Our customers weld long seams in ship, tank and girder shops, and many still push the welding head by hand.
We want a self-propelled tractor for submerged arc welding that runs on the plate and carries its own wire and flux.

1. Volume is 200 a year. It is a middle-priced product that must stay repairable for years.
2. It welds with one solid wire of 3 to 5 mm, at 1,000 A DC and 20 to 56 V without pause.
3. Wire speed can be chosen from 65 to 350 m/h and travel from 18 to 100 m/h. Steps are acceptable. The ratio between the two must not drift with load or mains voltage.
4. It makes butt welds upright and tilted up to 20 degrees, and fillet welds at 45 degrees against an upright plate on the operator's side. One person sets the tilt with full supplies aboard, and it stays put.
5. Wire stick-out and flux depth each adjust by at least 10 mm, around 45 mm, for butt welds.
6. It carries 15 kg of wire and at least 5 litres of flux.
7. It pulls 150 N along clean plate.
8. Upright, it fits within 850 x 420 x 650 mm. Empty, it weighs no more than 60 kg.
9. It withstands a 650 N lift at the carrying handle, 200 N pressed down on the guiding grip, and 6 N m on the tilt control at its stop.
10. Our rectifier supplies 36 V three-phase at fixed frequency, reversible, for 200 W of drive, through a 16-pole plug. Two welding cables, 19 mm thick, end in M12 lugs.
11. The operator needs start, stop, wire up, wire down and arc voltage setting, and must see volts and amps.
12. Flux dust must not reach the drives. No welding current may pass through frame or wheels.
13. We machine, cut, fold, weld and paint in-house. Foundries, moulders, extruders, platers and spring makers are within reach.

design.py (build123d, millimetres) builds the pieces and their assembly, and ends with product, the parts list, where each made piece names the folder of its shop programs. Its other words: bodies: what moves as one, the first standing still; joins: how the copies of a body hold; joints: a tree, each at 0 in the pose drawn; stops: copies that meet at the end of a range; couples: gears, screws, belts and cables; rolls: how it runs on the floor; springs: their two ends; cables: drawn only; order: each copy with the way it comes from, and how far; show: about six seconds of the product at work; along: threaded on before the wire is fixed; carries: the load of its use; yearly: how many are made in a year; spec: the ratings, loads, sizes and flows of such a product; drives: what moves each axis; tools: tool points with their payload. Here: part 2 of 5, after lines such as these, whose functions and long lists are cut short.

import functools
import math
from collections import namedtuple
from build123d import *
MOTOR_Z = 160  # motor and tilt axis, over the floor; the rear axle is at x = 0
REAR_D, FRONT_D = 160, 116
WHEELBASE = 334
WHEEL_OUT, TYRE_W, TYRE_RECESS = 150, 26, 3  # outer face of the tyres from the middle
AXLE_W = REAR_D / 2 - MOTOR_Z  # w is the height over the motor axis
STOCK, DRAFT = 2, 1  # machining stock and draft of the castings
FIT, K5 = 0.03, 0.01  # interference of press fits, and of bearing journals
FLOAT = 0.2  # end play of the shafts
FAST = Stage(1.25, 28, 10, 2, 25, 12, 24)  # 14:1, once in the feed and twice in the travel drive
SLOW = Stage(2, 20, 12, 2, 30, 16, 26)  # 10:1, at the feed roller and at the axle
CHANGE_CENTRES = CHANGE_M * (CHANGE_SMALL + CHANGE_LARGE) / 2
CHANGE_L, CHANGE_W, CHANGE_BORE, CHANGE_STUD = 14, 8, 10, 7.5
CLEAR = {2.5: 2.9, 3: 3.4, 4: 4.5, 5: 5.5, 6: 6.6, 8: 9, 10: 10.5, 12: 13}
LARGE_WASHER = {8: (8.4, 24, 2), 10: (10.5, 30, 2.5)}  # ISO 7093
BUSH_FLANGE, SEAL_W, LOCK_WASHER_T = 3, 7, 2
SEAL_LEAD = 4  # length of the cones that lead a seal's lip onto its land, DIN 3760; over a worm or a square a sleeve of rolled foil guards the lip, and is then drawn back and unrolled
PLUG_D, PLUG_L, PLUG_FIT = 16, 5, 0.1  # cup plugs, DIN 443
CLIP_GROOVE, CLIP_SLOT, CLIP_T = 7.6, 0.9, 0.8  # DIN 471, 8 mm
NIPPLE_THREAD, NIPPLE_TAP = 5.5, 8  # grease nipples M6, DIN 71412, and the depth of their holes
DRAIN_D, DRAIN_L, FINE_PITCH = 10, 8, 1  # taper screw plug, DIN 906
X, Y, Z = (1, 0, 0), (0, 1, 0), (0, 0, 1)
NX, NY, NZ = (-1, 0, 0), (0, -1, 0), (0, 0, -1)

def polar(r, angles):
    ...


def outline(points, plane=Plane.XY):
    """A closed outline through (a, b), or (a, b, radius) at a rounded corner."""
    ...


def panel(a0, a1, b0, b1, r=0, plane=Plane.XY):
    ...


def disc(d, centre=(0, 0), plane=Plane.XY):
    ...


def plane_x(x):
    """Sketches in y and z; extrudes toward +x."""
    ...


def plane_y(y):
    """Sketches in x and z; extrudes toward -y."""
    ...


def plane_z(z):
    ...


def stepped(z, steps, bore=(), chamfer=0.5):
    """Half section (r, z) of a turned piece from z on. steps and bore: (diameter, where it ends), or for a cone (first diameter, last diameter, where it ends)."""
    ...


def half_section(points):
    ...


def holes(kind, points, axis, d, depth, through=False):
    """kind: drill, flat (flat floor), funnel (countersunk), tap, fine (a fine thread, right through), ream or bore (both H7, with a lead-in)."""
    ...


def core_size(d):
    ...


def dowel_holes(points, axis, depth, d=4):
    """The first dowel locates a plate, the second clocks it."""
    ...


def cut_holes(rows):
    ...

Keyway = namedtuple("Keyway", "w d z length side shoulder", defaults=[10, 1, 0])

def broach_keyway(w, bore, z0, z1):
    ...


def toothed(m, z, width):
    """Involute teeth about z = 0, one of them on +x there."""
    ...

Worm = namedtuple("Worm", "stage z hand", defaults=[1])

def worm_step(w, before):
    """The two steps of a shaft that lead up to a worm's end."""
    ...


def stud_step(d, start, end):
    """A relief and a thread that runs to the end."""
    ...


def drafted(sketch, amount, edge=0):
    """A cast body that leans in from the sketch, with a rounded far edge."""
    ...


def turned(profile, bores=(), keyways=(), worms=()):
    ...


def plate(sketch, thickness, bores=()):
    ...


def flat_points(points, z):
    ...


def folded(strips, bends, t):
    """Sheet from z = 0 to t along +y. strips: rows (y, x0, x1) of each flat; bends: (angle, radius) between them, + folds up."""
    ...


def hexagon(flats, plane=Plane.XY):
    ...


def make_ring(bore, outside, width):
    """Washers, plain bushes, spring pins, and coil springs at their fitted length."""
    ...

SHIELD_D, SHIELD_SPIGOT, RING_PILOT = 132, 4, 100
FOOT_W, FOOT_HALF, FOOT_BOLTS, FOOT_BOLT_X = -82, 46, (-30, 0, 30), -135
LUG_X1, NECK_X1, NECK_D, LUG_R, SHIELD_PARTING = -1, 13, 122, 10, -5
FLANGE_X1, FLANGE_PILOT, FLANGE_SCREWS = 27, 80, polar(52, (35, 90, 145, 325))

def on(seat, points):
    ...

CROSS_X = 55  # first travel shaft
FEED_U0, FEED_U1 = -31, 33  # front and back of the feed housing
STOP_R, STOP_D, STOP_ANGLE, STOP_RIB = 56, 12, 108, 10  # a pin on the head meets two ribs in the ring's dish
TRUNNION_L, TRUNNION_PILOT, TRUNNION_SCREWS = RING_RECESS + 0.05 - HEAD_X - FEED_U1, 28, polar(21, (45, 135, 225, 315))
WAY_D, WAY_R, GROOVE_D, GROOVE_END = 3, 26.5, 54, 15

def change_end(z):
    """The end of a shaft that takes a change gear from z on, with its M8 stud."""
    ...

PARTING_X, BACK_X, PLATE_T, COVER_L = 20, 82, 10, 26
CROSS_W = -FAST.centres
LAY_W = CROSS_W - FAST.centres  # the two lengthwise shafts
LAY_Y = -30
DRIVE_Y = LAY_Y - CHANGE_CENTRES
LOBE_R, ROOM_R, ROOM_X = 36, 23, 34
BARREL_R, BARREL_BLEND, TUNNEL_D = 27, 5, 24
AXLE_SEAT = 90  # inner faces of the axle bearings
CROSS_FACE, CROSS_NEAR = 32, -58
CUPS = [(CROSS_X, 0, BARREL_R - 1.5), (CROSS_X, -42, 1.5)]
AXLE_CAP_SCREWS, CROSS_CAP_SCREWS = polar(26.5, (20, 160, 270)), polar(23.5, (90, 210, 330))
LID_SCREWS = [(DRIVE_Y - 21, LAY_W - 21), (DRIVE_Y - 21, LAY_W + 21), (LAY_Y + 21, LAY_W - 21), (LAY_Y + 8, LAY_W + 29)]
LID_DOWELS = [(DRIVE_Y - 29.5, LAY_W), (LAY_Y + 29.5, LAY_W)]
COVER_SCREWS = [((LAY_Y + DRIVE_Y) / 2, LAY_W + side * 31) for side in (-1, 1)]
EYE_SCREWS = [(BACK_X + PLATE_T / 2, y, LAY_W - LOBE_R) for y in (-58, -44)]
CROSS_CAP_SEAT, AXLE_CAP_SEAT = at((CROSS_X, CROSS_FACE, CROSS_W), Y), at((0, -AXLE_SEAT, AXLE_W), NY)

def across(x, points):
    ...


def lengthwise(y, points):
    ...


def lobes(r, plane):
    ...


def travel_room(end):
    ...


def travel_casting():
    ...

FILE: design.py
TRAVEL_HOLES = [
    *holes("flat", [(NECK_X1 - STOCK, 0, 0)], NX, SHIELD_D + 2, STOCK), *holes("bore", [(NECK_X1, 0, 0)], NX, FLANGE_PILOT, 3.2),
    *holes("drill", across(NECK_X1, FLANGE_SCREWS), NX, CLEAR[6], FLANGE_X1 - NECK_X1, True), *holes("flat", across(FLANGE_X1, FLANGE_SCREWS), X, 12, 1),
    *holes("flat", [(BACK_X, 0, 0)], X, TUNNEL_D, BACK_X - NECK_X1 - 3.2, True),
    *holes("flat", [(ROOM_X, LAY_Y, LAY_W)], X, 24, 1), *holes("ream", [(ROOM_X - 1, LAY_Y, LAY_W)], X, 16, 8),
    *holes("flat", [(ROOM_X, DRIVE_Y, LAY_W)], X, 25, ROOM_X + 22), *holes("ream", [(-22, DRIVE_Y, LAY_W)], X, 16, 8),
    *holes("tap", across(BACK_X, LID_SCREWS), X, 4, 12), *holes("ream", across(BACK_X, LID_DOWELS), X, 4, 8),
    *holes("flat", [(0, -AXLE_SEAT - 20, AXLE_W)], NY, 65, 20), *holes("bore", [(0, -AXLE_SEAT, AXLE_W)], NY, 46, 29), *holes("bore", [(0, -61, AXLE_W)], NY, 35, 9.5, True),
    *holes("tap", on(AXLE_CAP_SEAT, AXLE_CAP_SCREWS), NY, 4, 9.5),
    *holes("flat", [(0, AXLE_SEAT + 15, AXLE_W)], Y, 50, 3), *holes("bore", [(0, AXLE_SEAT + 12, AXLE_W)], Y, 42, 12 + FLOAT), *holes("flat", [(0, AXLE_SEAT - FLOAT, AXLE_W)], Y, 34, 10.5),
    *holes("flat", [(CROSS_X, CROSS_FACE + 3, CROSS_W)], Y, 55, 3), *holes("bore", [(CROSS_X, CROSS_FACE, CROSS_W)], Y, 39, CROSS_FACE - 13.5),
    *holes("bore", [(CROSS_X, -48, CROSS_W)], Y, 26, -48 - CROSS_NEAR), *holes("flat", [(CROSS_X, CROSS_NEAR, CROSS_W)], Y, 20, 1),
    *holes("tap", on(CROSS_CAP_SEAT, CROSS_CAP_SCREWS), Y, 4, 8.5),
    *holes("flat", [(x, y, w + 2.5) for x, y, w in CUPS], Z, 20, 2.5), *holes("tap", CUPS[:1], Z, 10, 15, True), *holes("tap", CUPS[1:], Z, 10, 6, True)]


def make_travel_housing():
    with BuildPart() as housing:
        add(travel_casting())
        add(travel_room(BACK_X + 5), mode=Mode.SUBTRACT)
        extrude(panel(-120, 60, -120, 60, plane=plane_x(BACK_X)), 5, mode=Mode.SUBTRACT)
        cut_holes(TRAVEL_HOLES)
    return housing.part


LID_X = BACK_X + PLATE_T
TRAVEL_PLATE_HOLES = [*holes("ream", across(BACK_X, [(LAY_Y, LAY_W), (DRIVE_Y, LAY_W)]), NX, 18, PLATE_T, True), *dowel_holes(across(BACK_X, LID_DOWELS), NX, PLATE_T),
                      *holes("ream", [(LID_X, 0, 0)], X, TUNNEL_D, PLATE_T, True), *holes("flat", across(LID_X, LID_SCREWS), X, 7.5, 4.5),
                      *holes("drill", across(LID_X - 4.5, LID_SCREWS), X, CLEAR[4], PLATE_T - 4.5, True), *holes("tap", across(LID_X, COVER_SCREWS), X, 4, PLATE_T, True),
                      *holes("tap", EYE_SCREWS, NZ, 4, 7.5)]


def make_travel_plate():
    with BuildSketch(plane_x(BACK_X)) as face:
        add(lobes(LOBE_R, Plane.XY))
        Circle(BARREL_R - 0.2)
        fillet(face.vertices().filter_by(lambda v: abs(math.hypot(v.X, v.Y) - BARREL_R + 0.2) < 0.01 and v.Y < -1), 4)
    return plate(face.sketch, PLATE_T, TRAVEL_PLATE_HOLES)


COVER_WALL, COVER_EDGE = 3, 2
TRAVEL_COVER_HOLES = holes("drill", across(LID_X + COVER_L, COVER_SCREWS), X, CLEAR[4], COVER_L, True)


def make_travel_cover():
    with BuildPart() as cover:
        extrude(lobes(LOBE_R, plane_x(LID_X)), COVER_L)
        fillet(cover.faces().sort_by(Axis.X)[-1].edges(), COVER_EDGE)
        for y in (LAY_Y, DRIVE_Y):
            extrude(disc(2 * (LOBE_R - COVER_WALL) - 1, (y, LAY_W), plane_x(LID_X)), COVER_L - COVER_WALL, mode=Mode.SUBTRACT)
        cut_holes(TRAVEL_COVER_HOLES)
    return cover.part


END_PLUG = stepped(-8, [(TUNNEL_D + 0.06, 0), (42, 4)], chamfer=1)
CROSS_CAP = stepped(-14, [(38.96, 0), (54, 5)], [(26, -6 + FLOAT), (20, -5 + FLOAT), (0, 5)])
CROSS_CAP_HOLES = holes("drill", flat_points(CROSS_CAP_SCREWS, 5), Z, CLEAR[4], 5, True)
AXLE_CAP = stepped(-6, [(45.96, 0), (62, 12)], [(34, 0), (42, 12)])
AXLE_CAP_HOLES = holes("drill", flat_points(AXLE_CAP_SCREWS, 12), Z, CLEAR[4], 12, True)


def make_end_plug():
    return turned(END_PLUG)


def make_cross_cap():
    return turned(CROSS_CAP, CROSS_CAP_HOLES)


def make_axle_cap():
    return turned(AXLE_CAP, AXLE_CAP_HOLES)


def make_grease_cup():
    with BuildPart() as cup:
        revolve(half_section([(2, -6), (4.5, -6), (5, -5.5), (5, 0), (9, 0), (9, 2), (12.5, 3), (12.5, 15), (14.5, 16), (14.5, 19, 1), (0, 20), (0, 18), (11, 17.5), (11, 4.5), (2, 3)]), Axis.Z)
    return cup.part


CROSS_WORMS, CROSS_KEYS = [Worm(FAST, -LAY_Y)], [Keyway(4, 12, 0)]
CROSS_COLLAR, CROSS_COLLAR_L, CROSS_SEAT = 12.5, 2, -CROSS_NEAR - 8  # behind the worm's run-out a collar takes its thrust to the 6000 bearing's inner ring
CROSS_SHAFT = stepped(6 - CROSS_FACE, [(10 + K5, 14 - CROSS_FACE), (11.9, -6), (12 + FIT, 6), (15, 9), *worm_step(CROSS_WORMS[0], 11.2), (11.2, CROSS_SEAT - CROSS_COLLAR_L),
                                       (CROSS_COLLAR, CROSS_SEAT), (10 + K5, -CROSS_NEAR)])
GEAR_X = LID_X + 1
LAY_SHOULDER, LAY_KEY_W, KEY_CHAMFER = 16, 4, 0.2
LAY_END = [(LAY_SHOULDER, BACK_X - BUSH_FLANGE - 0.1), (11.96, GEAR_X), *change_end(GEAR_X)]
LAY_KEYS = [Keyway(LAY_KEY_W, 12, CROSS_X, FAST.width + LAY_KEY_W, shoulder=(LAY_SHOULDER - 12) / 2), Keyway(3, CHANGE_BORE, GEAR_X + CHANGE_L / 2)]
# The lay wheel is laid into its worm from below, and the shaft slides through it; a square-ended key, DIN 6885 B, as long as the wheel is wide, alone drives
LAY_SEAT, LAY_DROP = ROOM_X + 2.1, 3
LAY_SHAFT = stepped(ROOM_X - 7.5, [(9.96, LAY_SEAT), (11.9, CROSS_X - 6), (11.98, CROSS_X + 6), *LAY_END])
LAY_SPACER = stepped(LAY_SEAT, [(15, CROSS_X - 6)], [(12.1, CROSS_X - 6)], 0.3)
DRIVE_WORMS, DRIVE_KEYS = [Worm(SLOW, 0)], LAY_KEYS[1:]
DRIVE_SHAFT = stepped(-28.5, [(9.96, -18.9), *worm_step(DRIVE_WORMS[0], 13.5), (13.5, 34), *LAY_END])


def make_cross_shaft():
    return turned(CROSS_SHAFT, (), CROSS_KEYS, CROSS_WORMS)


def make_lay_shaft():
    return turned(LAY_SHAFT, (), LAY_KEYS)


def make_lay_key():
    with BuildPart() as key:
        Box(FAST.width, LAY_KEY_W, LAY_KEY_W, align=(Align.CENTER, Align.CENTER, Align.MIN))
        chamfer(key.edges(), KEY_CHAMFER)
    return key.part


def make_lay_spacer():
    return turned(LAY_SPACER)


def make_drive_shaft():
    return turned(DRIVE_SHAFT, (), DRIVE_KEYS, DRIVE_WORMS)


EYE_T, EYE_Y = 2, -68
EYE_REACH = -34 - EYE_Y - 2 * EYE_T
BONDING = (-4, EYE_REACH + 2 * EYE_T, -26)  # the frame's terminal, on a tab under the eye


def make_cable_eye():
    """Lies under the travel plate; y runs toward the near side, then down."""
    reach = EYE_REACH
    leg = [(reach + y, x0, x1) for y, x0, x1 in ((0, 0, 10), (2, 0, 10), (2, -26, 10), (6, -30, 10), (14, -30, 10), (18, -26, 6), (18, -10, 2), (27, -10, 2), (30, -7, -1))]
    with BuildPart() as eye:
        add(folded([[(0, 0, 10), (reach, 0, 10)], leg], [(-90, EYE_T)], EYE_T))
        cut_holes([*holes("drill", [(5, -34 - y, EYE_T) for _, y, _ in EYE_SCREWS], Z, CLEAR[4], EYE_T, True), *holes("drill", [(-21, reach + 2 * EYE_T, -12)], Y, 10, EYE_T, True),
                   *holes("drill", [BONDING], Y, CLEAR[4], EYE_T, True)])
    return eye.part


# ---------------------------------------------------------------- wheels and chassis; wheel pieces have z outward
TYRE_MID, DISC_IN, CLUTCH_OUT, HUB_OUT, AXLE_END = WHEEL_OUT - TYRE_W / 2, WHEEL_OUT - TYRE_W + TYRE_RECESS, 116, WHEEL_OUT, 171
KEYED_T, KEYED_FLAT = 5, 8.3  # a washer on a flat of the axle lies between hub and knob, so that a slipping wheel can't turn its knob
SEAT_END, FLAT_IN, KNOB_IN = HUB_OUT + KEYED_T - 1.5, HUB_OUT - 2, HUB_OUT + KEYED_T + 4
TYRE_WEB, REAR_T, REAR_FACE_T, FRONT_T, FRONT_FACE_T = TYRE_W - 2 * TYRE_RECESS, 8, 2, 5, 4  # between the discs; inner and outer disc
REAR_DISC, REAR_HUB, REAR_SCREWS, REAR_TURN = 143, 32, polar(59, range(0, 360, 90)), 14
FRONT_DISC, FRONT_HUB, FRONT_SCREWS, FRONT_TURN = 108, 30, polar(45, range(0, 360, 90)), 19
AXLE_KEYS = [Keyway(6, 20, z, 14) for z in (-109, DRIVE_Y, 109)]
AXLE_LAND, LAND_END, AXLE_SHANK = 25, -52, 22
WHEEL_SEAT = 19.9  # runs free in the hub, whose bore closes as it is pressed into its disc
AXLE_COLLAR, AXLE_COLLAR_L = 23.5, 6  # takes the far clutch's force from the 6004 bearing's inner ring, and passes the seal and the rear shield
AXLE = stepped(-AXLE_END, [(16, -SEAT_END - 3), (13, -SEAT_END), (WHEEL_SEAT, -CLUTCH_OUT), (20 + K5, DRIVE_Y - 8), (20 + FIT, DRIVE_Y + 8), (AXLE_LAND, LAND_END),
                           (AXLE_LAND, AXLE_SHANK, LAND_END + SEAL_LEAD), (AXLE_SHANK, AXLE_SEAT - AXLE_COLLAR_L - SEAL_LEAD), (AXLE_SHANK, AXLE_COLLAR, AXLE_SEAT - AXLE_COLLAR_L),
                           (AXLE_COLLAR, AXLE_SEAT), (20 + K5, CLUTCH_OUT), (WHEEL_SEAT, SEAT_END), *stud_step(16, SEAT_END, AXLE_END)], chamfer=1)
AXLE_SPACER = stepped(0, [(26, AXLE_SEAT + DRIVE_Y - 8)], [(20.1, AXLE_SEAT + DRIVE_Y - 8)], 0.3)
CLUTCH_L = CLUTCH_OUT - AXLE_SEAT - 12
CLUTCH_DISC = stepped(0, [(27, 1.5), (36, 9), (90, CLUTCH_L)], [(20.04, CLUTCH_L)])


def make_axle():
    with BuildPart() as axle:
        add(turned(AXLE, (), AXLE_KEYS))
        for side in (-1, 1):
            extrude(panel(KEYED_FLAT, 11, -10, 10, plane=plane_z(side * FLAT_IN)), side * (SEAT_END - FLAT_IN), mode=Mode.SUBTRACT)
    return axle.part


def keyed_washer(shaft, flat, thickness):
    with BuildSketch() as face:
        Circle(16)
        Circle(shaft / 2 + 0.2, mode=Mode.SUBTRACT)
        add(panel(flat + 0.2, 12, -7, 7))
    return plate(face.sketch, thickness)


def make_clutch_washer():
    return keyed_washer(20, KEYED_FLAT, KEYED_T)


def make_axle_spacer():
    return turned(AXLE_SPACER)


def make_clutch_disc():
    with BuildPart() as clutch:
        revolve(half_section(CLUTCH_DISC), Axis.Z)
        broach_keyway(6, 20, 0, CLUTCH_L)
    return clutch.part


def wheel_disc(d, bore, thickness, screws, screw_d):
    with BuildPart() as piece:
        extrude(disc(d), thickness)
        cut_holes(holes("drill", [(0, 0, thickness)], Z, bore, thickness, True) + holes("drill", flat_points(screws, thickness), Z, screw_d, thickness, True))
    return piece.part


def make_clutch_lining():
    return wheel_disc(90, 20.4, 3, [], 0)


def make_rear_disc():
    return wheel_disc(REAR_DISC, REAR_HUB - 4, REAR_T, REAR_SCREWS, 8)


def make_rear_face_disc():
    return wheel_disc(REAR_DISC, REAR_HUB + 0.5, REAR_FACE_T, REAR_SCREWS, CLEAR[8])


def make_front_disc():
    return wheel_disc(FRONT_DISC, FRONT_HUB - 4, FRONT_T, FRONT_SCREWS, CLEAR[4])


def make_front_face_disc():
    return wheel_disc(FRONT_DISC, FRONT_HUB + 0.5, FRONT_FACE_T, FRONT_SCREWS, 4)


REAR_SLEEVE_D, FRONT_SLEEVE_D = 12, 8  # the wheel screws clamp these, not the rubber
REAR_SLEEVE = stepped(0, [(REAR_SLEEVE_D, TYRE_WEB)], [(8.4, TYRE_WEB)], 0.3)


def make_rear_sleeve():
    return turned(REAR_SLEEVE)


def tyre(d, disc_d, hub, screws, sleeve_d):
    half, web, seat = TYRE_W / 2, TYRE_WEB / 2, disc_d / 2 + 0.2
    side = [(hub / 2, web), (seat, web), (seat + 0.1, half), (d / 2, half, 2)]
    return turned(side + [(p[0], -p[1], *p[2:]) for p in side[::-1]], holes("drill", flat_points(screws, web), Z, sleeve_d, TYRE_WEB, True))


def make_rear_tyre():
    return tyre(REAR_D, REAR_DISC, REAR_HUB, REAR_SCREWS, REAR_SLEEVE_D)


def make_front_tyre():
    return tyre(FRONT_D, FRONT_DISC, FRONT_HUB, FRONT_SCREWS, FRONT_SLEEVE_D)


# The tubes keep 125 from the tilt axis, and the jaws and spout aboard reach 123 at their lowest, so the head swings clear with them at every setting; the longer ones in the box reach 133 and must be raised first
TUBE_D, TUBE_WALL, TUBE_Y, TUBE_Z, TUBE_BEND_R = 18, 3, 75, 49, 27
TUBE_KINK, TUBE_SPLAY, TUBE_END, TUBE_STARTS = -212, 14, 160, {-1: -50, 1: -88}
REAR_HUB_PROFILE = stepped(0.3 - REAR_T, [(REAR_HUB - 4 + 0.05, 0), (REAR_HUB, HUB_OUT - DISC_IN)], [(20, HUB_OUT - DISC_IN)])
FRONT_HUB_ENDS = -FRONT_T - 0.3, TYRE_WEB + FRONT_FACE_T + 0.3
FRONT_HUB_PROFILE = stepped(FRONT_HUB_ENDS[0], [(FRONT_HUB - 4 + 0.05, 0), (FRONT_HUB, FRONT_HUB_ENDS[1])], [(TUBE_D + 0.2, FRONT_HUB_ENDS[1])])
COLLAR_D, COLLAR_W = 46, 8
COLLAR = stepped(0, [(COLLAR_D, COLLAR_W)], [(TUBE_D + 0.1, COLLAR_W)], 0.8)
COLLAR_HOLES = holes("tap", [(COLLAR_D / 2, 0, COLLAR_W / 2)], X, 5, (COLLAR_D - TUBE_D) / 2 + 0.5, True)


def make_rear_hub():
    return turned(REAR_HUB_PROFILE)


def make_front_hub():
    return turned(FRONT_HUB_PROFILE)


def make_wheel_collar():
    return turned(COLLAR, COLLAR_HOLES)


def tube_path(side):
    """From the rear end, through the clamp, out and up to the wheel."""
    run, rise = TUBE_STARTS[side] + WHEELBASE, FRONT_D / 2 - TUBE_Z
    return [(0, 0, 0), (TUBE_KINK - TUBE_STARTS[side], 0, 0), (-run, side * TUBE_SPLAY, rise), (-run, side * (TUBE_END - TUBE_Y), rise)]


def chassis_tube(side):
    with BuildPart() as tube:
        with BuildLine() as path:
            FilletPolyline(*tube_path(side), radius=TUBE_BEND_R)
        with BuildSketch(Plane.YZ):
            Circle(TUBE_D / 2)
            Circle(TUBE_D / 2 - TUBE_WALL, mode=Mode.SUBTRACT)
        sweep(path=path.line)
    return tube.part


def make_near_tube():
    return chassis_tube(-1)


def make_far_tube():
    return chassis_tube(1)


CLAMP_X, CLAMP_HALF, CLAMP_GAP, CLAMP_T, CLAMP_TOP, CLAMP_SLIT = -147, 51, 10, 28, 26, 2
CLAMP_BOLTS, RAIL_BOLTS = ([(x, z) for x in (-42, 42)] for z in (-18, 18))
SLEEVE_D, SLEEVE_OUT = 21, 2  # laminate sleeves part the tubes from the chassis, so that the wire draws no current if it touches one
SLEEVE_L = CLAMP_HALF - CLAMP_GAP + 2 * SLEEVE_OUT
TUBE_SLEEVE = stepped(0, [(SLEEVE_D - 0.04, SLEEVE_L)], [(TUBE_D + 0.1, SLEEVE_L)], 0.3)
CLAMP_HOLES = [*holes("ream", [(-CLAMP_HALF, 0, 0)], NX, SLEEVE_D, 2 * CLAMP_HALF, True), *holes("drill", lengthwise(-CLAMP_T / 2, RAIL_BOLTS), NY, CLEAR[8], CLAMP_T, True),
               *holes("flat", lengthwise(-CLAMP_T / 2, CLAMP_BOLTS), NY, CLEAR[8], CLAMP_T / 2), *holes("tap", lengthwise(0, CLAMP_BOLTS), NY, 8, CLAMP_T / 2, True)]
# The cross bar ends in two rails as long as the clamps; a ledge on each sets the height of its clamp and bears the wheel's moment
BAR_HALF, BAR_W, BAR_H, RAIL_T, LEDGE_W = TUBE_Y - CLAMP_T / 2, 30, 22, 12, 5
RAIL_X, RAIL_Z = CLAMP_X - FOOT_BOLT_X, TUBE_Z - MOTOR_Z - FOOT_W
LEDGE_T = -RAIL_Z - CLAMP_TOP
BAR_HOLES = [*holes("drill", [(0, y, -BAR_H) for y in FOOT_BOLTS], NZ, CLEAR[8], BAR_H, True),
             *[h for side in (-1, 1) for h in holes("tap", [(RAIL_X + x, side * BAR_HALF, RAIL_Z + z) for x, z in RAIL_BOLTS], (0, side, 0), 8, RAIL_T, True)]]


def make_tube_sleeve():
    return turned(TUBE_SLEEVE)


def make_tube_clamp():
    half = [(CLAMP_GAP, 14, 3.5), (CLAMP_GAP, -14, 2), (33, -14, 3.5), (33, -27, 8.9), (CLAMP_HALF, -27, 8.9), (CLAMP_HALF, CLAMP_TOP, 2)]
    with BuildPart() as clamp:
        extrude(outline(half + [(-x, z, r) for x, z, r in half[::-1]], plane_y(CLAMP_T / 2)), CLAMP_T, dir=NY)
        cut_holes(CLAMP_HOLES)
        extrude(panel(-60, 60, -30, 0, plane=plane_y(CLAMP_SLIT / 2)), CLAMP_SLIT, mode=Mode.SUBTRACT)
    return clamp.part


def bar_outline(reach):
    x0, x1, inner = RAIL_X - CLAMP_HALF, RAIL_X + CLAMP_HALF, BAR_HALF - RAIL_T
    half = [(BAR_W / 2, inner, 8.5), (x1, inner), (x1, reach), (x0, reach), (x0, inner), (-BAR_W / 2, inner, 8.5)]
    return outline(half + [(p[0], -p[1], *p[2:]) for p in half[::-1]])


def make_cross_bar():
    with BuildPart() as bar:
        extrude(bar_outline(BAR_HALF), BAR_H, dir=NZ)
        extrude(bar_outline(BAR_HALF + LEDGE_W), LEDGE_T, dir=NZ)
        cut_holes(BAR_HOLES)
    return bar.part


# Lobed knobs: diameter, height, and the knurled steel insert that they are pressed round
CLUTCH_KNOB, TILT_KNOB = (94, 31), (65, 26)
CLUTCH_INSERT_OUTSIDE = [(26, 10), (23, 14), (26, 25)]
CLUTCH_INSERT, CLUTCH_INSERT_HOLES = stepped(-4, CLUTCH_INSERT_OUTSIDE), holes("tap", [(0, 0, -4)], NZ, 16, 19)
TILT_INSERT_OUTSIDE = [(20, 6), (18, 9), (20, 17)]
TILT_INSERT, TILT_INSERT_HOLES = stepped(-10, TILT_INSERT_OUTSIDE), [*holes("ream", [(0, 0, -10)], NZ, 12, 20), *holes("drill", [(10, 0, -5)], X, 4, 20, True)]


def knob_dome(d, h):
    r = d / 2
    with BuildPart() as dome:
        revolve(half_section([(0, 0), (r, 0), (r - 0.6, 0.68 * h, 0.4 * h), (0.42 * r, h, 0.9 * h), (0, h)]), Axis.Z)
        for centre in polar(1.36 * r, range(30, 390, 60)):
            extrude(disc(1.02 * r, centre, plane_z(h)), -h - 1, taper=2, mode=Mode.SUBTRACT)
    return dome.part


def knob_room(d, h, insert):
    hub = insert[0][0] / 2 + 4
    with BuildPart() as room:
        revolve(half_section([(hub + 0.6, 0), (hub + 1.2, 0.55 * h, 2), (0.36 * d - 0.6, 0.55 * h, 3), (0.36 * d, 0)]), Axis.Z)
    return room.part


def lobed_knob(size, insert, profile):
    with BuildPart() as knob:
        add(knob_dome(*size))
        add(knob_room(*size, insert), mode=Mode.SUBTRACT)
        revolve(half_section(profile), Axis.Z, mode=Mode.SUBTRACT)
    return knob.part


def make_clutch_knob():
    return lobed_knob(CLUTCH_KNOB, CLUTCH_INSERT_OUTSIDE, CLUTCH_INSERT)


def make_tilt_knob():
    return lobed_knob(TILT_KNOB, TILT_INSERT_OUTSIDE, TILT_INSERT)


def make_clutch_insert():
    return turned(CLUTCH_INSERT, CLUTCH_INSERT_HOLES)


def make_tilt_insert():
    return turned(TILT_INSERT, TILT_INSERT_HOLES)


# ---------------------------------------------------------------- feed reducer: origin on the motor axis, between the cross shafts
INPUT_W = -FAST.centres
WORM_W = INPUT_W + CHANGE_CENTRES
ROLLER_Y, ROLLER_W = 22, WORM_W + SLOW.centres
WIRE_U = -51
FEED_NEAR, FEED_WALL, FEED_TOP, FEED_ROOM, FEED_PLATE_T = -30, 48, 80, 22, 11
TAIL_U, TAIL_BOSS, DRIFT_D = 16, 38, 14  # the roller shaft's tail bearing sits in a boss inside the rear wall
PLUG_U = FEED_U1 - PLUG_L - 0.5  # the plug behind it is driven home on a shoulder, with its whole length in the wall
SHAFT_POINTS = [(0, INPUT_W), (0, WORM_W)]
FEED_SCREWS, FEED_DOWELS = [(u, w) for u in (-26.5, 26.5) for w in (-42, 66)], [(-26.5, 38), (26.5, -2)]
FOOT_SCREWS = [(u, y) for u in (-20, 20) for y in (-12, 44)]
SEAL_CAP_SCREWS = [(ROLLER_Y - 22, ROLLER_W), (ROLLER_Y + 22, ROLLER_W)]
FOOT_DOWELS = [(-26.5, 6), (26.5, 28)]
NOZZLE_BOLTS, BLOCK_SCREWS, GUIDE_SCREWS, PIVOT = [(23, -40), (23, -8)], [(-21, -7), (-21, 9)], [(18, 74.5), (28, 74.5)], (-22, -26)
STOP_PIN = polar(STOP_R, [STOP_ANGLE])[0]
# Three nipples stand on the far wall: one feeds the motor's worm through a pipe, one the slow wheel's teeth, and one the trunnion.
# Every 100 hours the drain plug is taken out and fresh grease is pumped in, which drives the old out
FAST_GREASE, SLOW_GREASE, JOURNAL_GREASE, DRAIN = (0, (INPUT_W + WORM_W) / 2), (0, ROLLER_W), ((FEED_ROOM + FEED_U1) / 2, 0), (-16, -41)
BOSS_Y, GREASE_Y, JOURNAL_GREASE_Y, GREASE_RIB, DRAIN_PAD = FEED_WALL + 15, FEED_WALL + 12, FEED_WALL + 5, 24, 20
PIPE_D, PIPE_FIT, PIPE_END, PIPE_HEAD = 8, 0.025, 11, 8
GREASE_PIPE = stepped(PIPE_END - GREASE_Y, [(PIPE_D - 0.1, FEED_WALL - GREASE_Y), (PIPE_D + PIPE_FIT, 0), (12, PIPE_HEAD)], chamfer=0.4)
PIPE_HOLES = [*holes("drill", [(0, 0, PIPE_HEAD)], Z, core_size(6), PIPE_HEAD + GREASE_Y - PIPE_END, True), *holes("tap", [(0, 0, PIPE_HEAD)], Z, 6, NIPPLE_TAP - 0.5)]


def feed_room(start):
    with BuildPart() as room:
        extrude(panel(-FEED_ROOM, FEED_ROOM, INPUT_W - 22, ROLLER_W + 25, 5, plane_y(FEED_WALL)), FEED_WALL - start)
        add(drafted(disc(TAIL_BOSS, (ROLLER_Y, ROLLER_W), plane_x(FEED_ROOM)), TAIL_U - FEED_ROOM), mode=Mode.SUBTRACT)
    return room.part


def feed_casting():
    wall = plane_y(FEED_WALL + 6)
    with BuildPart() as casting:
        add(drafted(panel(FEED_U0 - 3.5, FEED_U1 + 3.5, INPUT_W - 30.5, FEED_TOP + 3.5, 6, plane_y(FEED_NEAR - STOCK)), FEED_NEAR - STOCK - FEED_WALL - 7, 4))
        for point, d in zip([*SHAFT_POINTS, DRAIN], (38, 38, DRAIN_PAD)):
            add(drafted(disc(d, point, wall), FEED_WALL + 6 - BOSS_Y, 3))
        add(drafted(panel(-GREASE_RIB / 2, GREASE_RIB / 2, INPUT_W, ROLLER_W + GREASE_RIB / 2, 10, wall), FEED_WALL + 6 - BOSS_Y, 3))
    return casting.part


FEED_HOLES = [
    *holes("bore", lengthwise(FEED_WALL, SHAFT_POINTS), NY, 26, 8 + FLOAT), *holes("flat", lengthwise(FEED_WALL + 8 + FLOAT, SHAFT_POINTS), NY, 20, 1),
    *holes("tap", lengthwise(FEED_NEAR, FEED_SCREWS), NY, 4, 11), *holes("ream", lengthwise(FEED_NEAR, FEED_DOWELS), NY, 4, 8),
    *holes("bore", [(FEED_U0, ROLLER_Y, ROLLER_W)], NX, 32, 9, True), *holes("bore", [(TAIL_U, ROLLER_Y, ROLLER_W)], NX, 28, 8 + FLOAT), *holes("flat", [(TAIL_U + 8 + FLOAT, ROLLER_Y, ROLLER_W)], NX, 22, 0.8),
    *holes("tap", across(FEED_U0, SEAL_CAP_SCREWS), NX, 4, 11), *holes("tap", across(FEED_U0, [*NOZZLE_BOLTS, PIVOT]), NX, 8, 10, True),
    *holes("tap", across(FEED_U0, BLOCK_SCREWS), NX, 6, 9, True), *holes("tap", across(FEED_U0, GUIDE_SCREWS), NX, 4, 9.5),
    *holes("bore", [(FEED_U1, 0, 0)], X, TRUNNION_PILOT, 11, True), *holes("tap", across(FEED_U1, TRUNNION_SCREWS), X, 6, 11, True), *holes("ream", across(FEED_U1, [STOP_PIN]), X, STOP_D, 11, True),
    *holes("tap", flat_points(FOOT_SCREWS, FEED_TOP), Z, 8, 12), *holes("ream", flat_points(FOOT_DOWELS, FEED_TOP), Z, 4, 8),
    # through these two a drift backs the inner rings while the shafts are pressed in, and drives them out again; cup plugs close them
    *holes("bore", [(FEED_U1, ROLLER_Y, ROLLER_W)], X, PLUG_D, FEED_U1 - PLUG_U), *holes("flat", [(PLUG_U, ROLLER_Y, ROLLER_W)], X, DRIFT_D, PLUG_U - TAIL_U - 9, True),
    *holes("ream", [(0, FEED_WALL + 9 + FLOAT, WORM_W)], NY, PLUG_D, 6.5, True),
    *holes("flat", lengthwise(BOSS_Y + 1, [FAST_GREASE, SLOW_GREASE]), Y, 14, BOSS_Y + 1 - GREASE_Y), *holes("ream", lengthwise(GREASE_Y, [FAST_GREASE]), Y, PIPE_D, GREASE_Y - FEED_WALL, True),
    *holes("tap", lengthwise(GREASE_Y, [SLOW_GREASE]), Y, 6, GREASE_Y - FEED_WALL, True), *holes("fine", lengthwise(BOSS_Y, [DRAIN]), Y, DRAIN_D, BOSS_Y - FEED_WALL, True),
    *holes("flat", lengthwise(JOURNAL_GREASE_Y + 3, [JOURNAL_GREASE]), Y, 12, 3), *holes("tap", lengthwise(JOURNAL_GREASE_Y, [JOURNAL_GREASE]), Y, 6, NIPPLE_TAP),
    *holes("drill", lengthwise(JOURNAL_GREASE_Y - NIPPLE_TAP, [JOURNAL_GREASE]), Y, WAY_D, JOURNAL_GREASE_Y - NIPPLE_TAP - WAY_R + WAY_D),
    *holes("drill", [(FEED_U1, WAY_R, 0)], X, WAY_D, FEED_U1 - JOURNAL_GREASE[0])]


def make_feed_housing():
    with BuildPart() as housing:
        add(feed_casting())
        add(feed_room(FEED_NEAR - 5), mode=Mode.SUBTRACT)
        extrude(panel(FEED_U0, FEED_U1, -70, FEED_TOP, plane=plane_y(70)), 70 - FEED_NEAR, mode=Mode.INTERSECT)
        cut_holes(FEED_HOLES)
    return housing.part


def make_grease_pipe():
    return turned(GREASE_PIPE, PIPE_HOLES)


FEED_FACE, FEED_COVER_Y, FEED_COVER_SCREW = FEED_NEAR - FEED_PLATE_T, -66, (0, 59)
FEED_PLATE_SIZE = (-32, 32, -56.8, 78)
TABLE_SIZE, TABLE_W = (51, 76), 2
FEED_PLATE_HOLES = [*holes("bore", lengthwise(FEED_NEAR, SHAFT_POINTS), Y, 26, 8), *holes("flat", lengthwise(FEED_NEAR - 8, SHAFT_POINTS), Y, 20, FEED_PLATE_T - 8, True),
                    *dowel_holes(lengthwise(FEED_NEAR, FEED_DOWELS), Y, FEED_PLATE_T), *holes("flat", lengthwise(FEED_FACE, FEED_SCREWS), NY, 7.5, 4.5),
                    *holes("drill", lengthwise(FEED_FACE + 4.5, FEED_SCREWS), NY, CLEAR[4], FEED_PLATE_T - 4.5, True), *holes("tap", lengthwise(FEED_FACE, [FEED_COVER_SCREW]), NY, 6, FEED_PLATE_T, True)]
FEED_COVER_HOLES = holes("drill", lengthwise(FEED_COVER_Y, [FEED_COVER_SCREW]), NY, CLEAR[6], FEED_FACE - FEED_COVER_Y, True)


def feed_outline(grow, y):
    u0, u1, w0, w1 = FEED_PLATE_SIZE
    return panel(u0 - grow, u1 + grow, w0 - grow, w1 + grow, 6 + grow, plane_y(y))


def make_feed_plate():
    return plate(feed_outline(0, FEED_NEAR), FEED_PLATE_T, FEED_PLATE_HOLES)


def make_feed_cover():
    with BuildPart() as cover:
        extrude(feed_outline(COVER_WALL, FEED_FACE + 4), FEED_FACE + 4 - FEED_COVER_Y)
        fillet(cover.faces().sort_by(Axis.Y)[0].edges(), COVER_EDGE + 2)
        extrude(feed_outline(0.3, FEED_FACE + 4), FEED_FACE + 4 - FEED_COVER_Y - COVER_WALL, mode=Mode.SUBTRACT)
        extrude(disc(12, FEED_COVER_SCREW, plane_y(FEED_FACE)), FEED_FACE - FEED_COVER_Y - 1)
        cut_holes(FEED_COVER_HOLES)
    return cover.part


def make_speed_table():
    return plate(panel(-TABLE_SIZE[0] / 2, TABLE_SIZE[0] / 2, -TABLE_SIZE[1] / 2, TABLE_SIZE[1] / 2, 2), 1)


GEAR_Y = FEED_NEAR - 8
FEED_GEAR_KEY = Keyway(3, CHANGE_BORE, CHANGE_L / 2 - GEAR_Y)
INPUT_KEYS, SECOND_WORMS = [Keyway(4, 12, 0), FEED_GEAR_KEY], [Worm(SLOW, -ROLLER_Y)]
INPUT_SHAFT = stepped(-FEED_WALL - 8, [(10 + K5, -FEED_WALL), (15, -6), (12 + FIT, 6), (11.9, -FEED_NEAR), (10 + K5, -GEAR_Y), *change_end(-GEAR_Y)])
SECOND_SHAFT = stepped(-FEED_WALL - 8, [(10 + K5, -FEED_WALL), *worm_step(SECOND_WORMS[0], 13), (13, -FEED_NEAR), (10 + K5, -GEAR_Y), *change_end(-GEAR_Y)])
# A laminate hub parts the live roller from the gearing. It is square inside and out, and bears 19 MPa at 6 N m
ROLLER_T, HUB_D, HUB_FLANGE, HUB_WASHER_T, SHAFT_SQUARE, SQUARE_D, HUB_SQUARE, HUB_CORNER, SQUARE_PLAY = 10, 36, 2.5, 2, 11, 14, 21, 2, 0.06
BORE_CORNER = 1.3
HUB_U, HUB_L = WIRE_U + ROLLER_T / 2 + HUB_FLANGE, HUB_FLANGE + ROLLER_T - 0.2

SQUARE_START, SQUARE_END, ROLLER_END = -HUB_U - HUB_WASHER_T, HUB_L - HUB_U, 75
ROLLER_KEYS = [Keyway(6, 20, 0, 14)]  # the wheel slides on inside the housing, and the key alone drives
ROLLER_SHAFT = stepped(-TAIL_U - 8, [(12 + K5, -8), (19.98, 8), (24, 12), (19, 24), (15 + K5, SQUARE_START - 1), (15 + K5, 14.5, SQUARE_START), (SQUARE_D, SQUARE_END), *stud_step(10, SQUARE_END, ROLLER_END)])
ROLLER_SLEEVE = stepped(-TAIL_U, [(17, -11), (24, -8)], [(12.1, -8)], 0.3)
ROLLER_HUB = stepped(0, [(HUB_D, HUB_FLANGE), (30, HUB_L)], [(SHAFT_SQUARE - 0.2, HUB_L)], 0.3)
ROLLER_INSULATOR = stepped(0, [(HUB_D, 3)], [(CLEAR[10], 3)], 0.3)


def square(flats, r=0, z=0):
    return panel(-flats / 2, flats / 2, -flats / 2, flats / 2, r, plane_z(z))


def make_input_shaft():
    return turned(INPUT_SHAFT, (), INPUT_KEYS)


def make_second_shaft():
    return turned(SECOND_SHAFT, (), [FEED_GEAR_KEY], SECOND_WORMS)


def make_roller_shaft():
    with BuildPart() as shaft:
        add(turned(ROLLER_SHAFT, (), ROLLER_KEYS))
        for turn in range(0, 360, 90):
            extrude(Rot(0, 0, turn) * panel((SHAFT_SQUARE - SQUARE_PLAY) / 2, 10, -10, 10, plane=plane_z(SQUARE_START)), SQUARE_END - SQUARE_START, mode=Mode.SUBTRACT)
    return shaft.part


def make_roller_sleeve():
    return turned(ROLLER_SLEEVE)


def make_roller_insulator():
    return turned(ROLLER_INSULATOR)


def make_hub_washer():
    with BuildSketch() as face:
        Circle(LARGE_WASHER[10][1] / 2)
        add(square(SHAFT_SQUARE + 0.3), mode=Mode.SUBTRACT)
    return plate(face.sketch, HUB_WASHER_T)


def make_roller_hub():
    with BuildPart() as hub:
        add(turned(ROLLER_HUB))
        with BuildSketch(plane_z(HUB_FLANGE)):
            Circle(HUB_D / 2)
            add(square(HUB_SQUARE - SQUARE_PLAY, HUB_CORNER), mode=Mode.SUBTRACT)
        extrude(amount=ROLLER_T, mode=Mode.SUBTRACT)
        extrude(square(SHAFT_SQUARE, BORE_CORNER), HUB_L, mode=Mode.SUBTRACT)
    return hub.part


SEAL_CAP_T, SEAL_CAP_SEAT = 10, 6  # the screws' heads are sunk, clear of the live roller
SEAL_CAP_POINTS = [(y - ROLLER_Y, 0) for y, _ in SEAL_CAP_SCREWS]
SEAL_CAP_HOLES = [*holes("bore", [(0, 0, 0)], NZ, 32, 2), *holes("bore", [(0, 0, 2)], NZ, 26, SEAL_CAP_T - 2, True),
                  *holes("flat", flat_points(SEAL_CAP_POINTS, SEAL_CAP_T), Z, 7.5, SEAL_CAP_T - SEAL_CAP_SEAT), *holes("drill", flat_points(SEAL_CAP_POINTS, SEAL_CAP_SEAT), Z, CLEAR[4], SEAL_CAP_SEAT, True)]


def make_seal_cap():
    return plate(outline([(32, 0, 7), (0, 24.5, 19), (-32, 0, 7), (0, -24.5, 19)]), SEAL_CAP_T, SEAL_CAP_HOLES)


# ---------------------------------------------------------------- wire path, for wire of 3 to 5 mm
FEED_TEETH, FEED_D, IDLE_D, VEE = 39, 41, 34, 1.5
IDLE_Y = ROLLER_Y - (FEED_D + IDLE_D) / 2


def grooved(d, bore):
    r, half = d / 2, ROLLER_T / 2
    return [(r - 0.4, -half), (r, 0.4 - half), (r, -VEE - 0.2), (r - VEE, -0.2), (r - VEE, 0.2), (r, VEE + 0.2), (r, half - 0.4), (r - 0.4, half), *stepped(-half, [(d, half)], [(bore, half)], 0.4)[-4:]]


FEED_ROLLER, WIRE_ROLLER = grooved(FEED_D, HUB_SQUARE - 0.5), grooved(IDLE_D, 26)
ROLLER_LINER = stepped(-4.5, [(25.94, 4.5)], [(22.04, 4.5)], 0.3)  # insulates
STUD_SEAT = 10  # from the wire to the face that carries a roller
ROLLER_STUD = stepped(-8, [(8 + FIT, 0), (12, STUD_SEAT - 3.5), (8, STUD_SEAT + 3.5), (CLIP_GROOVE, STUD_SEAT + 3.5 + CLIP_SLOT), (8, STUD_SEAT + 6)], chamfer=0.4)


def make_feed_roller():
    with BuildPart() as roller:
        add(toothed(1, FEED_TEETH, ROLLER_T))
        revolve(half_section([(r + 0.01 * (r > FEED_D / 2 - 0.1), z) for r, z in FEED_ROLLER]), Axis.Z, mode=Mode.INTERSECT)
        extrude(square(HUB_SQUARE, HUB_CORNER), ROLLER_T, both=True, mode=Mode.SUBTRACT)
    return roller.part


def make_wire_roller():
    return turned(WIRE_ROLLER)


def make_roller_liner():
    return turned(ROLLER_LINER)


def make_roller_stud():
    return turned(ROLLER_STUD)


ARM_U0, ARM_U1, ARM_BACK, SCREW_U, SCREW_W = -73.8, -41, -44, -55, 20
ARM_HOLES = [*holes("ream", across(ARM_U1, [PIVOT]), X, 10, ARM_U1 - ARM_U0, True), *holes("ream", across(WIRE_U - STUD_SEAT, [(IDLE_Y, ROLLER_W)]), X, 8, WIRE_U - STUD_SEAT - ARM_U0, True),
             *holes("drill", [(SCREW_U, ARM_BACK, SCREW_W)], NY, 11, 11, True)]
BLOCK_U0, BLOCK_SIZE = -67, (-28, -14, -14, 27)
BLOCK_HOLES = [*holes("drill", across(BLOCK_U0, BLOCK_SCREWS), NX, CLEAR[6], FEED_U0 - BLOCK_U0, True), *holes("tap", [(SCREW_U, BLOCK_SIZE[0], SCREW_W)], NY, 8, BLOCK_SIZE[1] - BLOCK_SIZE[0], True)]
PIVOT_SEAT = 3
PIVOT_SPACER = stepped(0, [(16, FEED_U0 - ARM_U1 - 0.1)], [(8.2, PIVOT_SEAT), (10.1, FEED_U0 - ARM_U1 - 0.1)], 0.3)
PRESSURE_SPRING = dict(wire=4, outer=22, active_coils=3, free_length=33, fitted_length=30)
NUT_Y, NUT_L, NUT_FLATS, CLEVIS_PIN, CLEVIS_SLOT = ARM_BACK - PRESSURE_SPRING["fitted_length"] - 2, 33, 19, 27, 8.4
PRESSURE_NUT = stepped(0, [(22, 10), (16, NUT_L)], chamfer=0.4)
NUT_HOLES = [*holes("tap", [(0, 0, 0)], NZ, 8, 13), *holes("drill", [(8, 0, CLEVIS_PIN)], X, 3, 16, True)]
DROP_HANDLE = stepped(-72, [(8, 4.5)], chamfer=1)
DROP_HOLES = holes("drill", [(4, 0, 0)], X, 3.2, 8, True)


def make_pressure_arm():
    side = [(-14, -34, 7.9), (-14, -18, 7.9), (-33, -18, 3.5), (-33, 37, 3.5), (-6.5, 38, 8), (-6.5, 56, 8), (-26, 56, 10), (ARM_BACK, 44, 8), (ARM_BACK, -34, 12)]
    with BuildPart() as arm:
        extrude(outline(side, plane_x(ARM_U0)), ARM_U1 - ARM_U0, dir=X)
        extrude(panel(-35.5, 10, 30, 70, 3.5, plane_x(WIRE_U - STUD_SEAT)), 30, mode=Mode.SUBTRACT)
        cut_holes(ARM_HOLES)
    return arm.part


def make_pressure_block():
    return plate(panel(*BLOCK_SIZE, plane=plane_x(BLOCK_U0)), FEED_U0 - BLOCK_U0, BLOCK_HOLES)


def make_pivot_spacer():
    return turned(PIVOT_SPACER)


def coil(spring):
    return make_ring(spring["outer"] - 2 * spring["wire"], spring["outer"], spring["fitted_length"])


def make_pressure_spring():
    return coil(PRESSURE_SPRING)


def make_pressure_nut():
    with BuildPart() as nut:
        revolve(half_section(PRESSURE_NUT), Axis.Z)
        extrude(hexagon(NUT_FLATS), NUT_L, mode=Mode.INTERSECT)
        extrude(panel(-CLEVIS_SLOT / 2, CLEVIS_SLOT / 2, -9, 9, plane=plane_z(CLEVIS_PIN - 6.5)), 15, mode=Mode.SUBTRACT)
        cut_holes(NUT_HOLES)
    return nut.part


def make_drop_handle():
    return turned(DROP_HANDLE, DROP_HOLES)


GUIDE_W0, GUIDE_W1, GUIDE_TOP = 70, 79, 86
GUIDE_HOLES = [*holes("ream", [(WIRE_U, 0, GUIDE_TOP)], Z, 12, GUIDE_TOP - GUIDE_W0, True), *holes("drill", across(FEED_U0, GUIDE_SCREWS), X, CLEAR[4], 8, True)]
GUIDE_BUSH = [(5.5, 0), (5.97, 0.5), (5.97, 16), (8, 16), (8, 18), (5, 18), (3.25, 15), (3.25, 0)]


def make_guide_bracket():
    with BuildPart() as bracket:
        extrude(outline([(-67, -11, 8), (FEED_U0, -11), (FEED_U0, 33), (FEED_U0 - 8, 33), (FEED_U0 - 8, 11, 3.2), (-67, 11, 8)], plane_z(GUIDE_W0)), GUIDE_W1 - GUIDE_W0, dir=Z)
        extrude(disc(20, (WIRE_U, 0), plane_z(GUIDE_W1)), GUIDE_TOP - GUIDE_W1)
        cut_holes(GUIDE_HOLES)
    return bracket.part


def make_guide_bush():
    return turned(GUIDE_BUSH)


NOZZLE_U0, NOZZLE_U1, NOZZLE_TOP, NOZZLE_STEP, NOZZLE_BOTTOM = -60, FEED_U0 - 3, 18, -46, -100
NOZZLE_SLOT, NOZZLE_TRAVEL = 12, 16  # the slots set the stick-out from 54 down to 38, and their ends are the stops; for tilted welds the box holds jaws and a spout 10 longer
JAW_MID, JAW_L, JAW_U0, JAW_U1, FIXED_T, JAW_T = -83, 62, -59, -35.5, 12, 9
JAW_Y, JAW_VEE, JAW_MOUTH, JAW_RAMP = 1.2, 1.6, 6.5, 14  # the mouth is wider than the nozzle's bore; wire of 3 mm parts the jaws by 1, which is their reserve for wear
JAW_SEAT, WIRE_BORE = JAW_Y + FIXED_T, 6.5
# The springs stand between the wire and the contact jaw's heel, on which it rocks; its holes are wide, so that the screws only keep it in place
HEEL_U, HEEL_TOP, HEEL_BOTTOM, JAW_ROCK = -20, -70, -108, 7.2  # 2 degrees on wire of 3 mm, 7 on wire of 5
JAW_BOLTS, JAW_CLAMPS, LUG_BOLT, BRAID_BOLT = [(-43, -104), (-43, -64)], [(-40, -92), (-40, -76)], (34, -84), (-27, -100)
JAW_SINK, SPRING_SINK, JAW_SCREW_L = 8, 5, 20
JAW_SPRING = dict(wire=1.5, outer=12.5, active_coils=4.5, free_length=22.5, fitted_length=JAW_SCREW_L - JAW_T + SPRING_SINK)  # the two press the wire with 80 to 100 N
BRAID_W, BRAID_T, BRAID_END, BRAID_OUT = 15, 3, 6.5, 9  # a copper braid leads the contact jaw's share of the current past its screws and springs
NOZZLE_HOLES = [*holes("drill", across(NOZZLE_U0, [LUG_BOLT]), NX, CLEAR[12], NOZZLE_U1 - NOZZLE_U0, True),
                *holes("funnel", [(WIRE_U, 0, NOZZLE_TOP)], Z, WIRE_BORE, NOZZLE_TOP - NOZZLE_STEP, True), *holes("tap", lengthwise(JAW_SEAT, JAW_CLAMPS), NY, 6, 12)]


def in_jaw(y, points):
    return [(u - WIRE_U, y, w - JAW_MID) for u, w in points]


FIXED_JAW_HOLES = [*holes("flat", in_jaw(0, JAW_CLAMPS), NY, 14.5, JAW_SINK), *holes("drill", in_jaw(JAW_SINK, JAW_CLAMPS), NY, CLEAR[6], FIXED_T - JAW_SINK, True),
                   *holes("tap", in_jaw(0, JAW_BOLTS), NY, 6, FIXED_T, True), *holes("tap", in_jaw(0, [BRAID_BOLT]), NY, 5, FIXED_T, True)]
CONTACT_JAW_HOLES = [*holes("drill", in_jaw(0, JAW_BOLTS), Y, 9.5, JAW_T, True), *holes("flat", in_jaw(-JAW_T, JAW_BOLTS), NY, 13.2, SPRING_SINK), *holes("tap", in_jaw(0, [BRAID_BOLT]), Y, 5, JAW_T, True)]
NOZZLE_BUSH = stepped(NOZZLE_U0 - NOZZLE_U1 + 0.5, [(NOZZLE_SLOT - 0.1, 0), (28, 3)], [(8.4, 3)], 0.3)  # a disc spring keeps 1.2 kN, 7 MPa, on each flange
INSULATOR_T = FEED_U0 - NOZZLE_U1
INSULATOR_HOLES = holes("drill", flat_points(NOZZLE_BOLTS, INSULATOR_T), Z, CLEAR[8], INSULATOR_T, True)


def nozzle_slots():
    with BuildSketch(plane_x(NOZZLE_U0)) as slots:
        with Locations(*NOZZLE_BOLTS):
            SlotCenterToCenter(NOZZLE_TRAVEL, NOZZLE_SLOT, rotation=90)
    return slots.sketch


def make_nozzle():
    side = [(-9, NOZZLE_STEP), (JAW_SEAT, NOZZLE_STEP, 3.2), (JAW_SEAT, NOZZLE_BOTTOM), (48, NOZZLE_BOTTOM, 12), (48, -70, 6), (37, -62, 8), (37, NOZZLE_TOP - 6, 5),
            (7, NOZZLE_TOP - 6, 3.2), (7, NOZZLE_TOP, 2), (-7, NOZZLE_TOP, 2), (-9, NOZZLE_TOP - 10, 5)]
    with BuildPart() as nozzle:
        extrude(outline(side, plane_x(NOZZLE_U0)), NOZZLE_U1 - NOZZLE_U0, dir=X)
        extrude(nozzle_slots(), NOZZLE_U1 - NOZZLE_U0, dir=X, mode=Mode.SUBTRACT)
        cut_holes(NOZZLE_HOLES)
    return nozzle.part


JAW_SLOPE = (JAW_MOUTH - JAW_VEE) / JAW_RAMP


def jaw_groove():
    """The vee's floor as (z, depth), run out at both ends."""
    return [(-JAW_L / 2 - 9, JAW_VEE), (JAW_L / 2 - JAW_RAMP, JAW_VEE), (JAW_L / 2 + 2, JAW_MOUTH + 2 * JAW_SLOPE)]


def jaw_outline():
    top, bottom = JAW_MID + JAW_L / 2, JAW_MID - JAW_L / 2
    side = [(JAW_U0, top), (JAW_U1, top), (JAW_U1, HEEL_TOP, 4.2), (HEEL_U, HEEL_TOP, 2), (HEEL_U, HEEL_BOTTOM, 2), (JAW_U1, bottom), (JAW_U0, bottom)]
    return outline([(u - WIRE_U, w - JAW_MID, *r) for u, w, *r in side], Plane.XZ)


def jaw(side, thickness, bores):
    """From y = 0 toward side, with a vee for the wire that opens to a mouth at the top."""
    def vee(z, depth, spread=1):
        return outline([(-spread * depth, 0), (0, side * depth), (spread * depth, 0)], plane_z(z))

    with BuildPart() as piece:
        extrude(jaw_outline(), thickness, dir=(0, side, 0))
        extrude(vee(-JAW_L / 2, JAW_VEE), JAW_L, dir=Z, mode=Mode.SUBTRACT)
        loft([vee(JAW_L / 2 - down, JAW_MOUTH - JAW_SLOPE * down, 1 / math.sqrt(1 - JAW_SLOPE ** 2)) for down in (0, JAW_RAMP + 2)], ruled=True, mode=Mode.SUBTRACT)
        cut_holes(bores)
    return piece.part


def make_fixed_jaw():
    return jaw(1, FIXED_T, FIXED_JAW_HOLES)


def make_contact_jaw():
    return jaw(-1, JAW_T, CONTACT_JAW_HOLES)


def make_jaw_spring():
    return coil(JAW_SPRING)


def make_braid_end():
    return plate(panel(-BRAID_END, BRAID_OUT, -BRAID_W / 2, BRAID_W / 2, 1), BRAID_T, holes("drill", [(0, 0, BRAID_T)], Z, CLEAR[5], BRAID_T, True))


def make_nozzle_insulator():
    """Stands 4 or more beyond the nozzle and the housing's lower edge"""
    return plate(outline([(-13, -60, 3), (43, -60, 3), (43, 25, 3), (16, 25, 6), (9, 31.5, 3), (-13, 31.5, 3)]), INSULATOR_T, INSULATOR_HOLES)


def make_nozzle_bush():
    return turned(NOZZLE_BUSH)


# ---------------------------------------------------------------- straightener
STRAIGHT_Y, STRAIGHT_T = STUD_SEAT, 16
ROD_Y = STRAIGHT_Y + STRAIGHT_T / 2
FIXED_ROLLERS, SLIDE_ROLLER = [(WIRE_U + 18, 112), (WIRE_U + 18, 182)], (WIRE_U - 18, 144)
STRAIGHT_SCREWS, STRAIGHT_DOWELS, STRAIGHT_PAD, HOPPER_BOLTS = [(0, 100), (0, 174)], [(0, 114), (0, 160)], 184, [(-128, 180), (-84, 188)]
FOOT_PARK, CLIP_PARK = [(-98, 102 - w) for _, w in JAW_CLAMPS], (-130, 162)  # the fillet set is screwed on here
CABLE_CLAMP, TWIN_L, TWIN_W, TWIN_H, TWIN_PITCH, TWIN_BORE, TWIN_COVER = (-22.5, 146), 67, 30, 37, 36, 19, 3  # takes the drag of the two welding cables, DIN 3015-3
STRAIGHT_FRONT, SLOT_U0, SLOT_U1, SLIDE_U0, SLIDE_U1, SLOT_H = -143, -106, -44, -95, -47, 20
SLIDE_FLANGE, SLIDE_BACK, KEEPER_U, COLLAR_L, SLIDE_TRAVEL = 2, STRAIGHT_Y + STRAIGHT_T + 0.1, -57, 8, 3  # a flange and a washer keep the slide in its window
GRIP_W, GRIP_U0, GRIP_U1, BALL_U, ADJUSTER_U = 216, -58, -30, -239, -240
CATCH_AT, CATCH_WAY = (12, ROD_Y, 196), (polar(1, [140])[0][0], 0, polar(1, [140])[0][1])  # a locked bolt that stands out
LOCK_AT = (-55, STRAIGHT_Y + 5, FIXED_ROLLERS[0][1])
STRAIGHT_HOLES = [*holes("ream", lengthwise(STRAIGHT_Y, FIXED_ROLLERS), NY, 8, STRAIGHT_T, True), *holes("drill", lengthwise(STRAIGHT_Y, STRAIGHT_SCREWS + HOPPER_BOLTS), NY, CLEAR[8], STRAIGHT_T, True),
                  *holes("drill", [(STRAIGHT_FRONT, ROD_Y, SLIDE_ROLLER[1])], NX, 10.2, SLOT_U0 - STRAIGHT_FRONT, True), *holes("drill", [(GRIP_U0, ROD_Y, GRIP_W)], NX, 12.2, GRIP_U1 - GRIP_U0, True),
                  *holes("tap", [LOCK_AT], NX, 6, 21, True), *holes("tap", [CATCH_AT], CATCH_WAY, 6, 11.5),
                  *dowel_holes(lengthwise(STRAIGHT_Y, STRAIGHT_DOWELS), NY, STRAIGHT_T, 6), *holes("tap", lengthwise(STRAIGHT_Y, [CABLE_CLAMP]), NY, 8, STRAIGHT_T, True),
                  *holes("tap", lengthwise(STRAIGHT_Y, [*FOOT_PARK, CLIP_PARK]), NY, 6, STRAIGHT_T, True)]
SLIDE_HOLES = [*holes("flat", lengthwise(STRAIGHT_Y - SLIDE_FLANGE, [SLIDE_ROLLER]), NY, 13, SLIDE_FLANGE), *holes("ream", lengthwise(STRAIGHT_Y, [SLIDE_ROLLER]), NY, 8, SLIDE_BACK - STRAIGHT_Y, True),
               *holes("tap", [(KEEPER_U, SLIDE_BACK, SLIDE_ROLLER[1])], Y, 6, 12), *holes("tap", [(SLIDE_U0, ROD_Y, SLIDE_ROLLER[1])], NX, 8, 16.5)]
COLLAR_U = SLIDE_U0 - SLIDE_TRAVEL - COLLAR_L / 2
ADJUSTER = stepped(ADJUSTER_U, [(19, ADJUSTER_U + 22), (12, STRAIGHT_FRONT - 0.1), (9.96, SLIDE_U0 - SLIDE_TRAVEL - 0.1), *stud_step(8, SLIDE_U0 - SLIDE_TRAVEL - 0.1, SLIDE_U0 + 11)], chamfer=0.8)
ADJUSTER_HOLES = [*holes("drill", [(0, -9.5, ADJUSTER_U + 10)], NY, 8, 19, True), *holes("drill", [(0, -5, COLLAR_U)], NY, 3, 10, True)]
THRUST_COLLAR = stepped(-COLLAR_L / 2, [(16, COLLAR_L / 2)], [(10, COLLAR_L / 2)], 0.5)
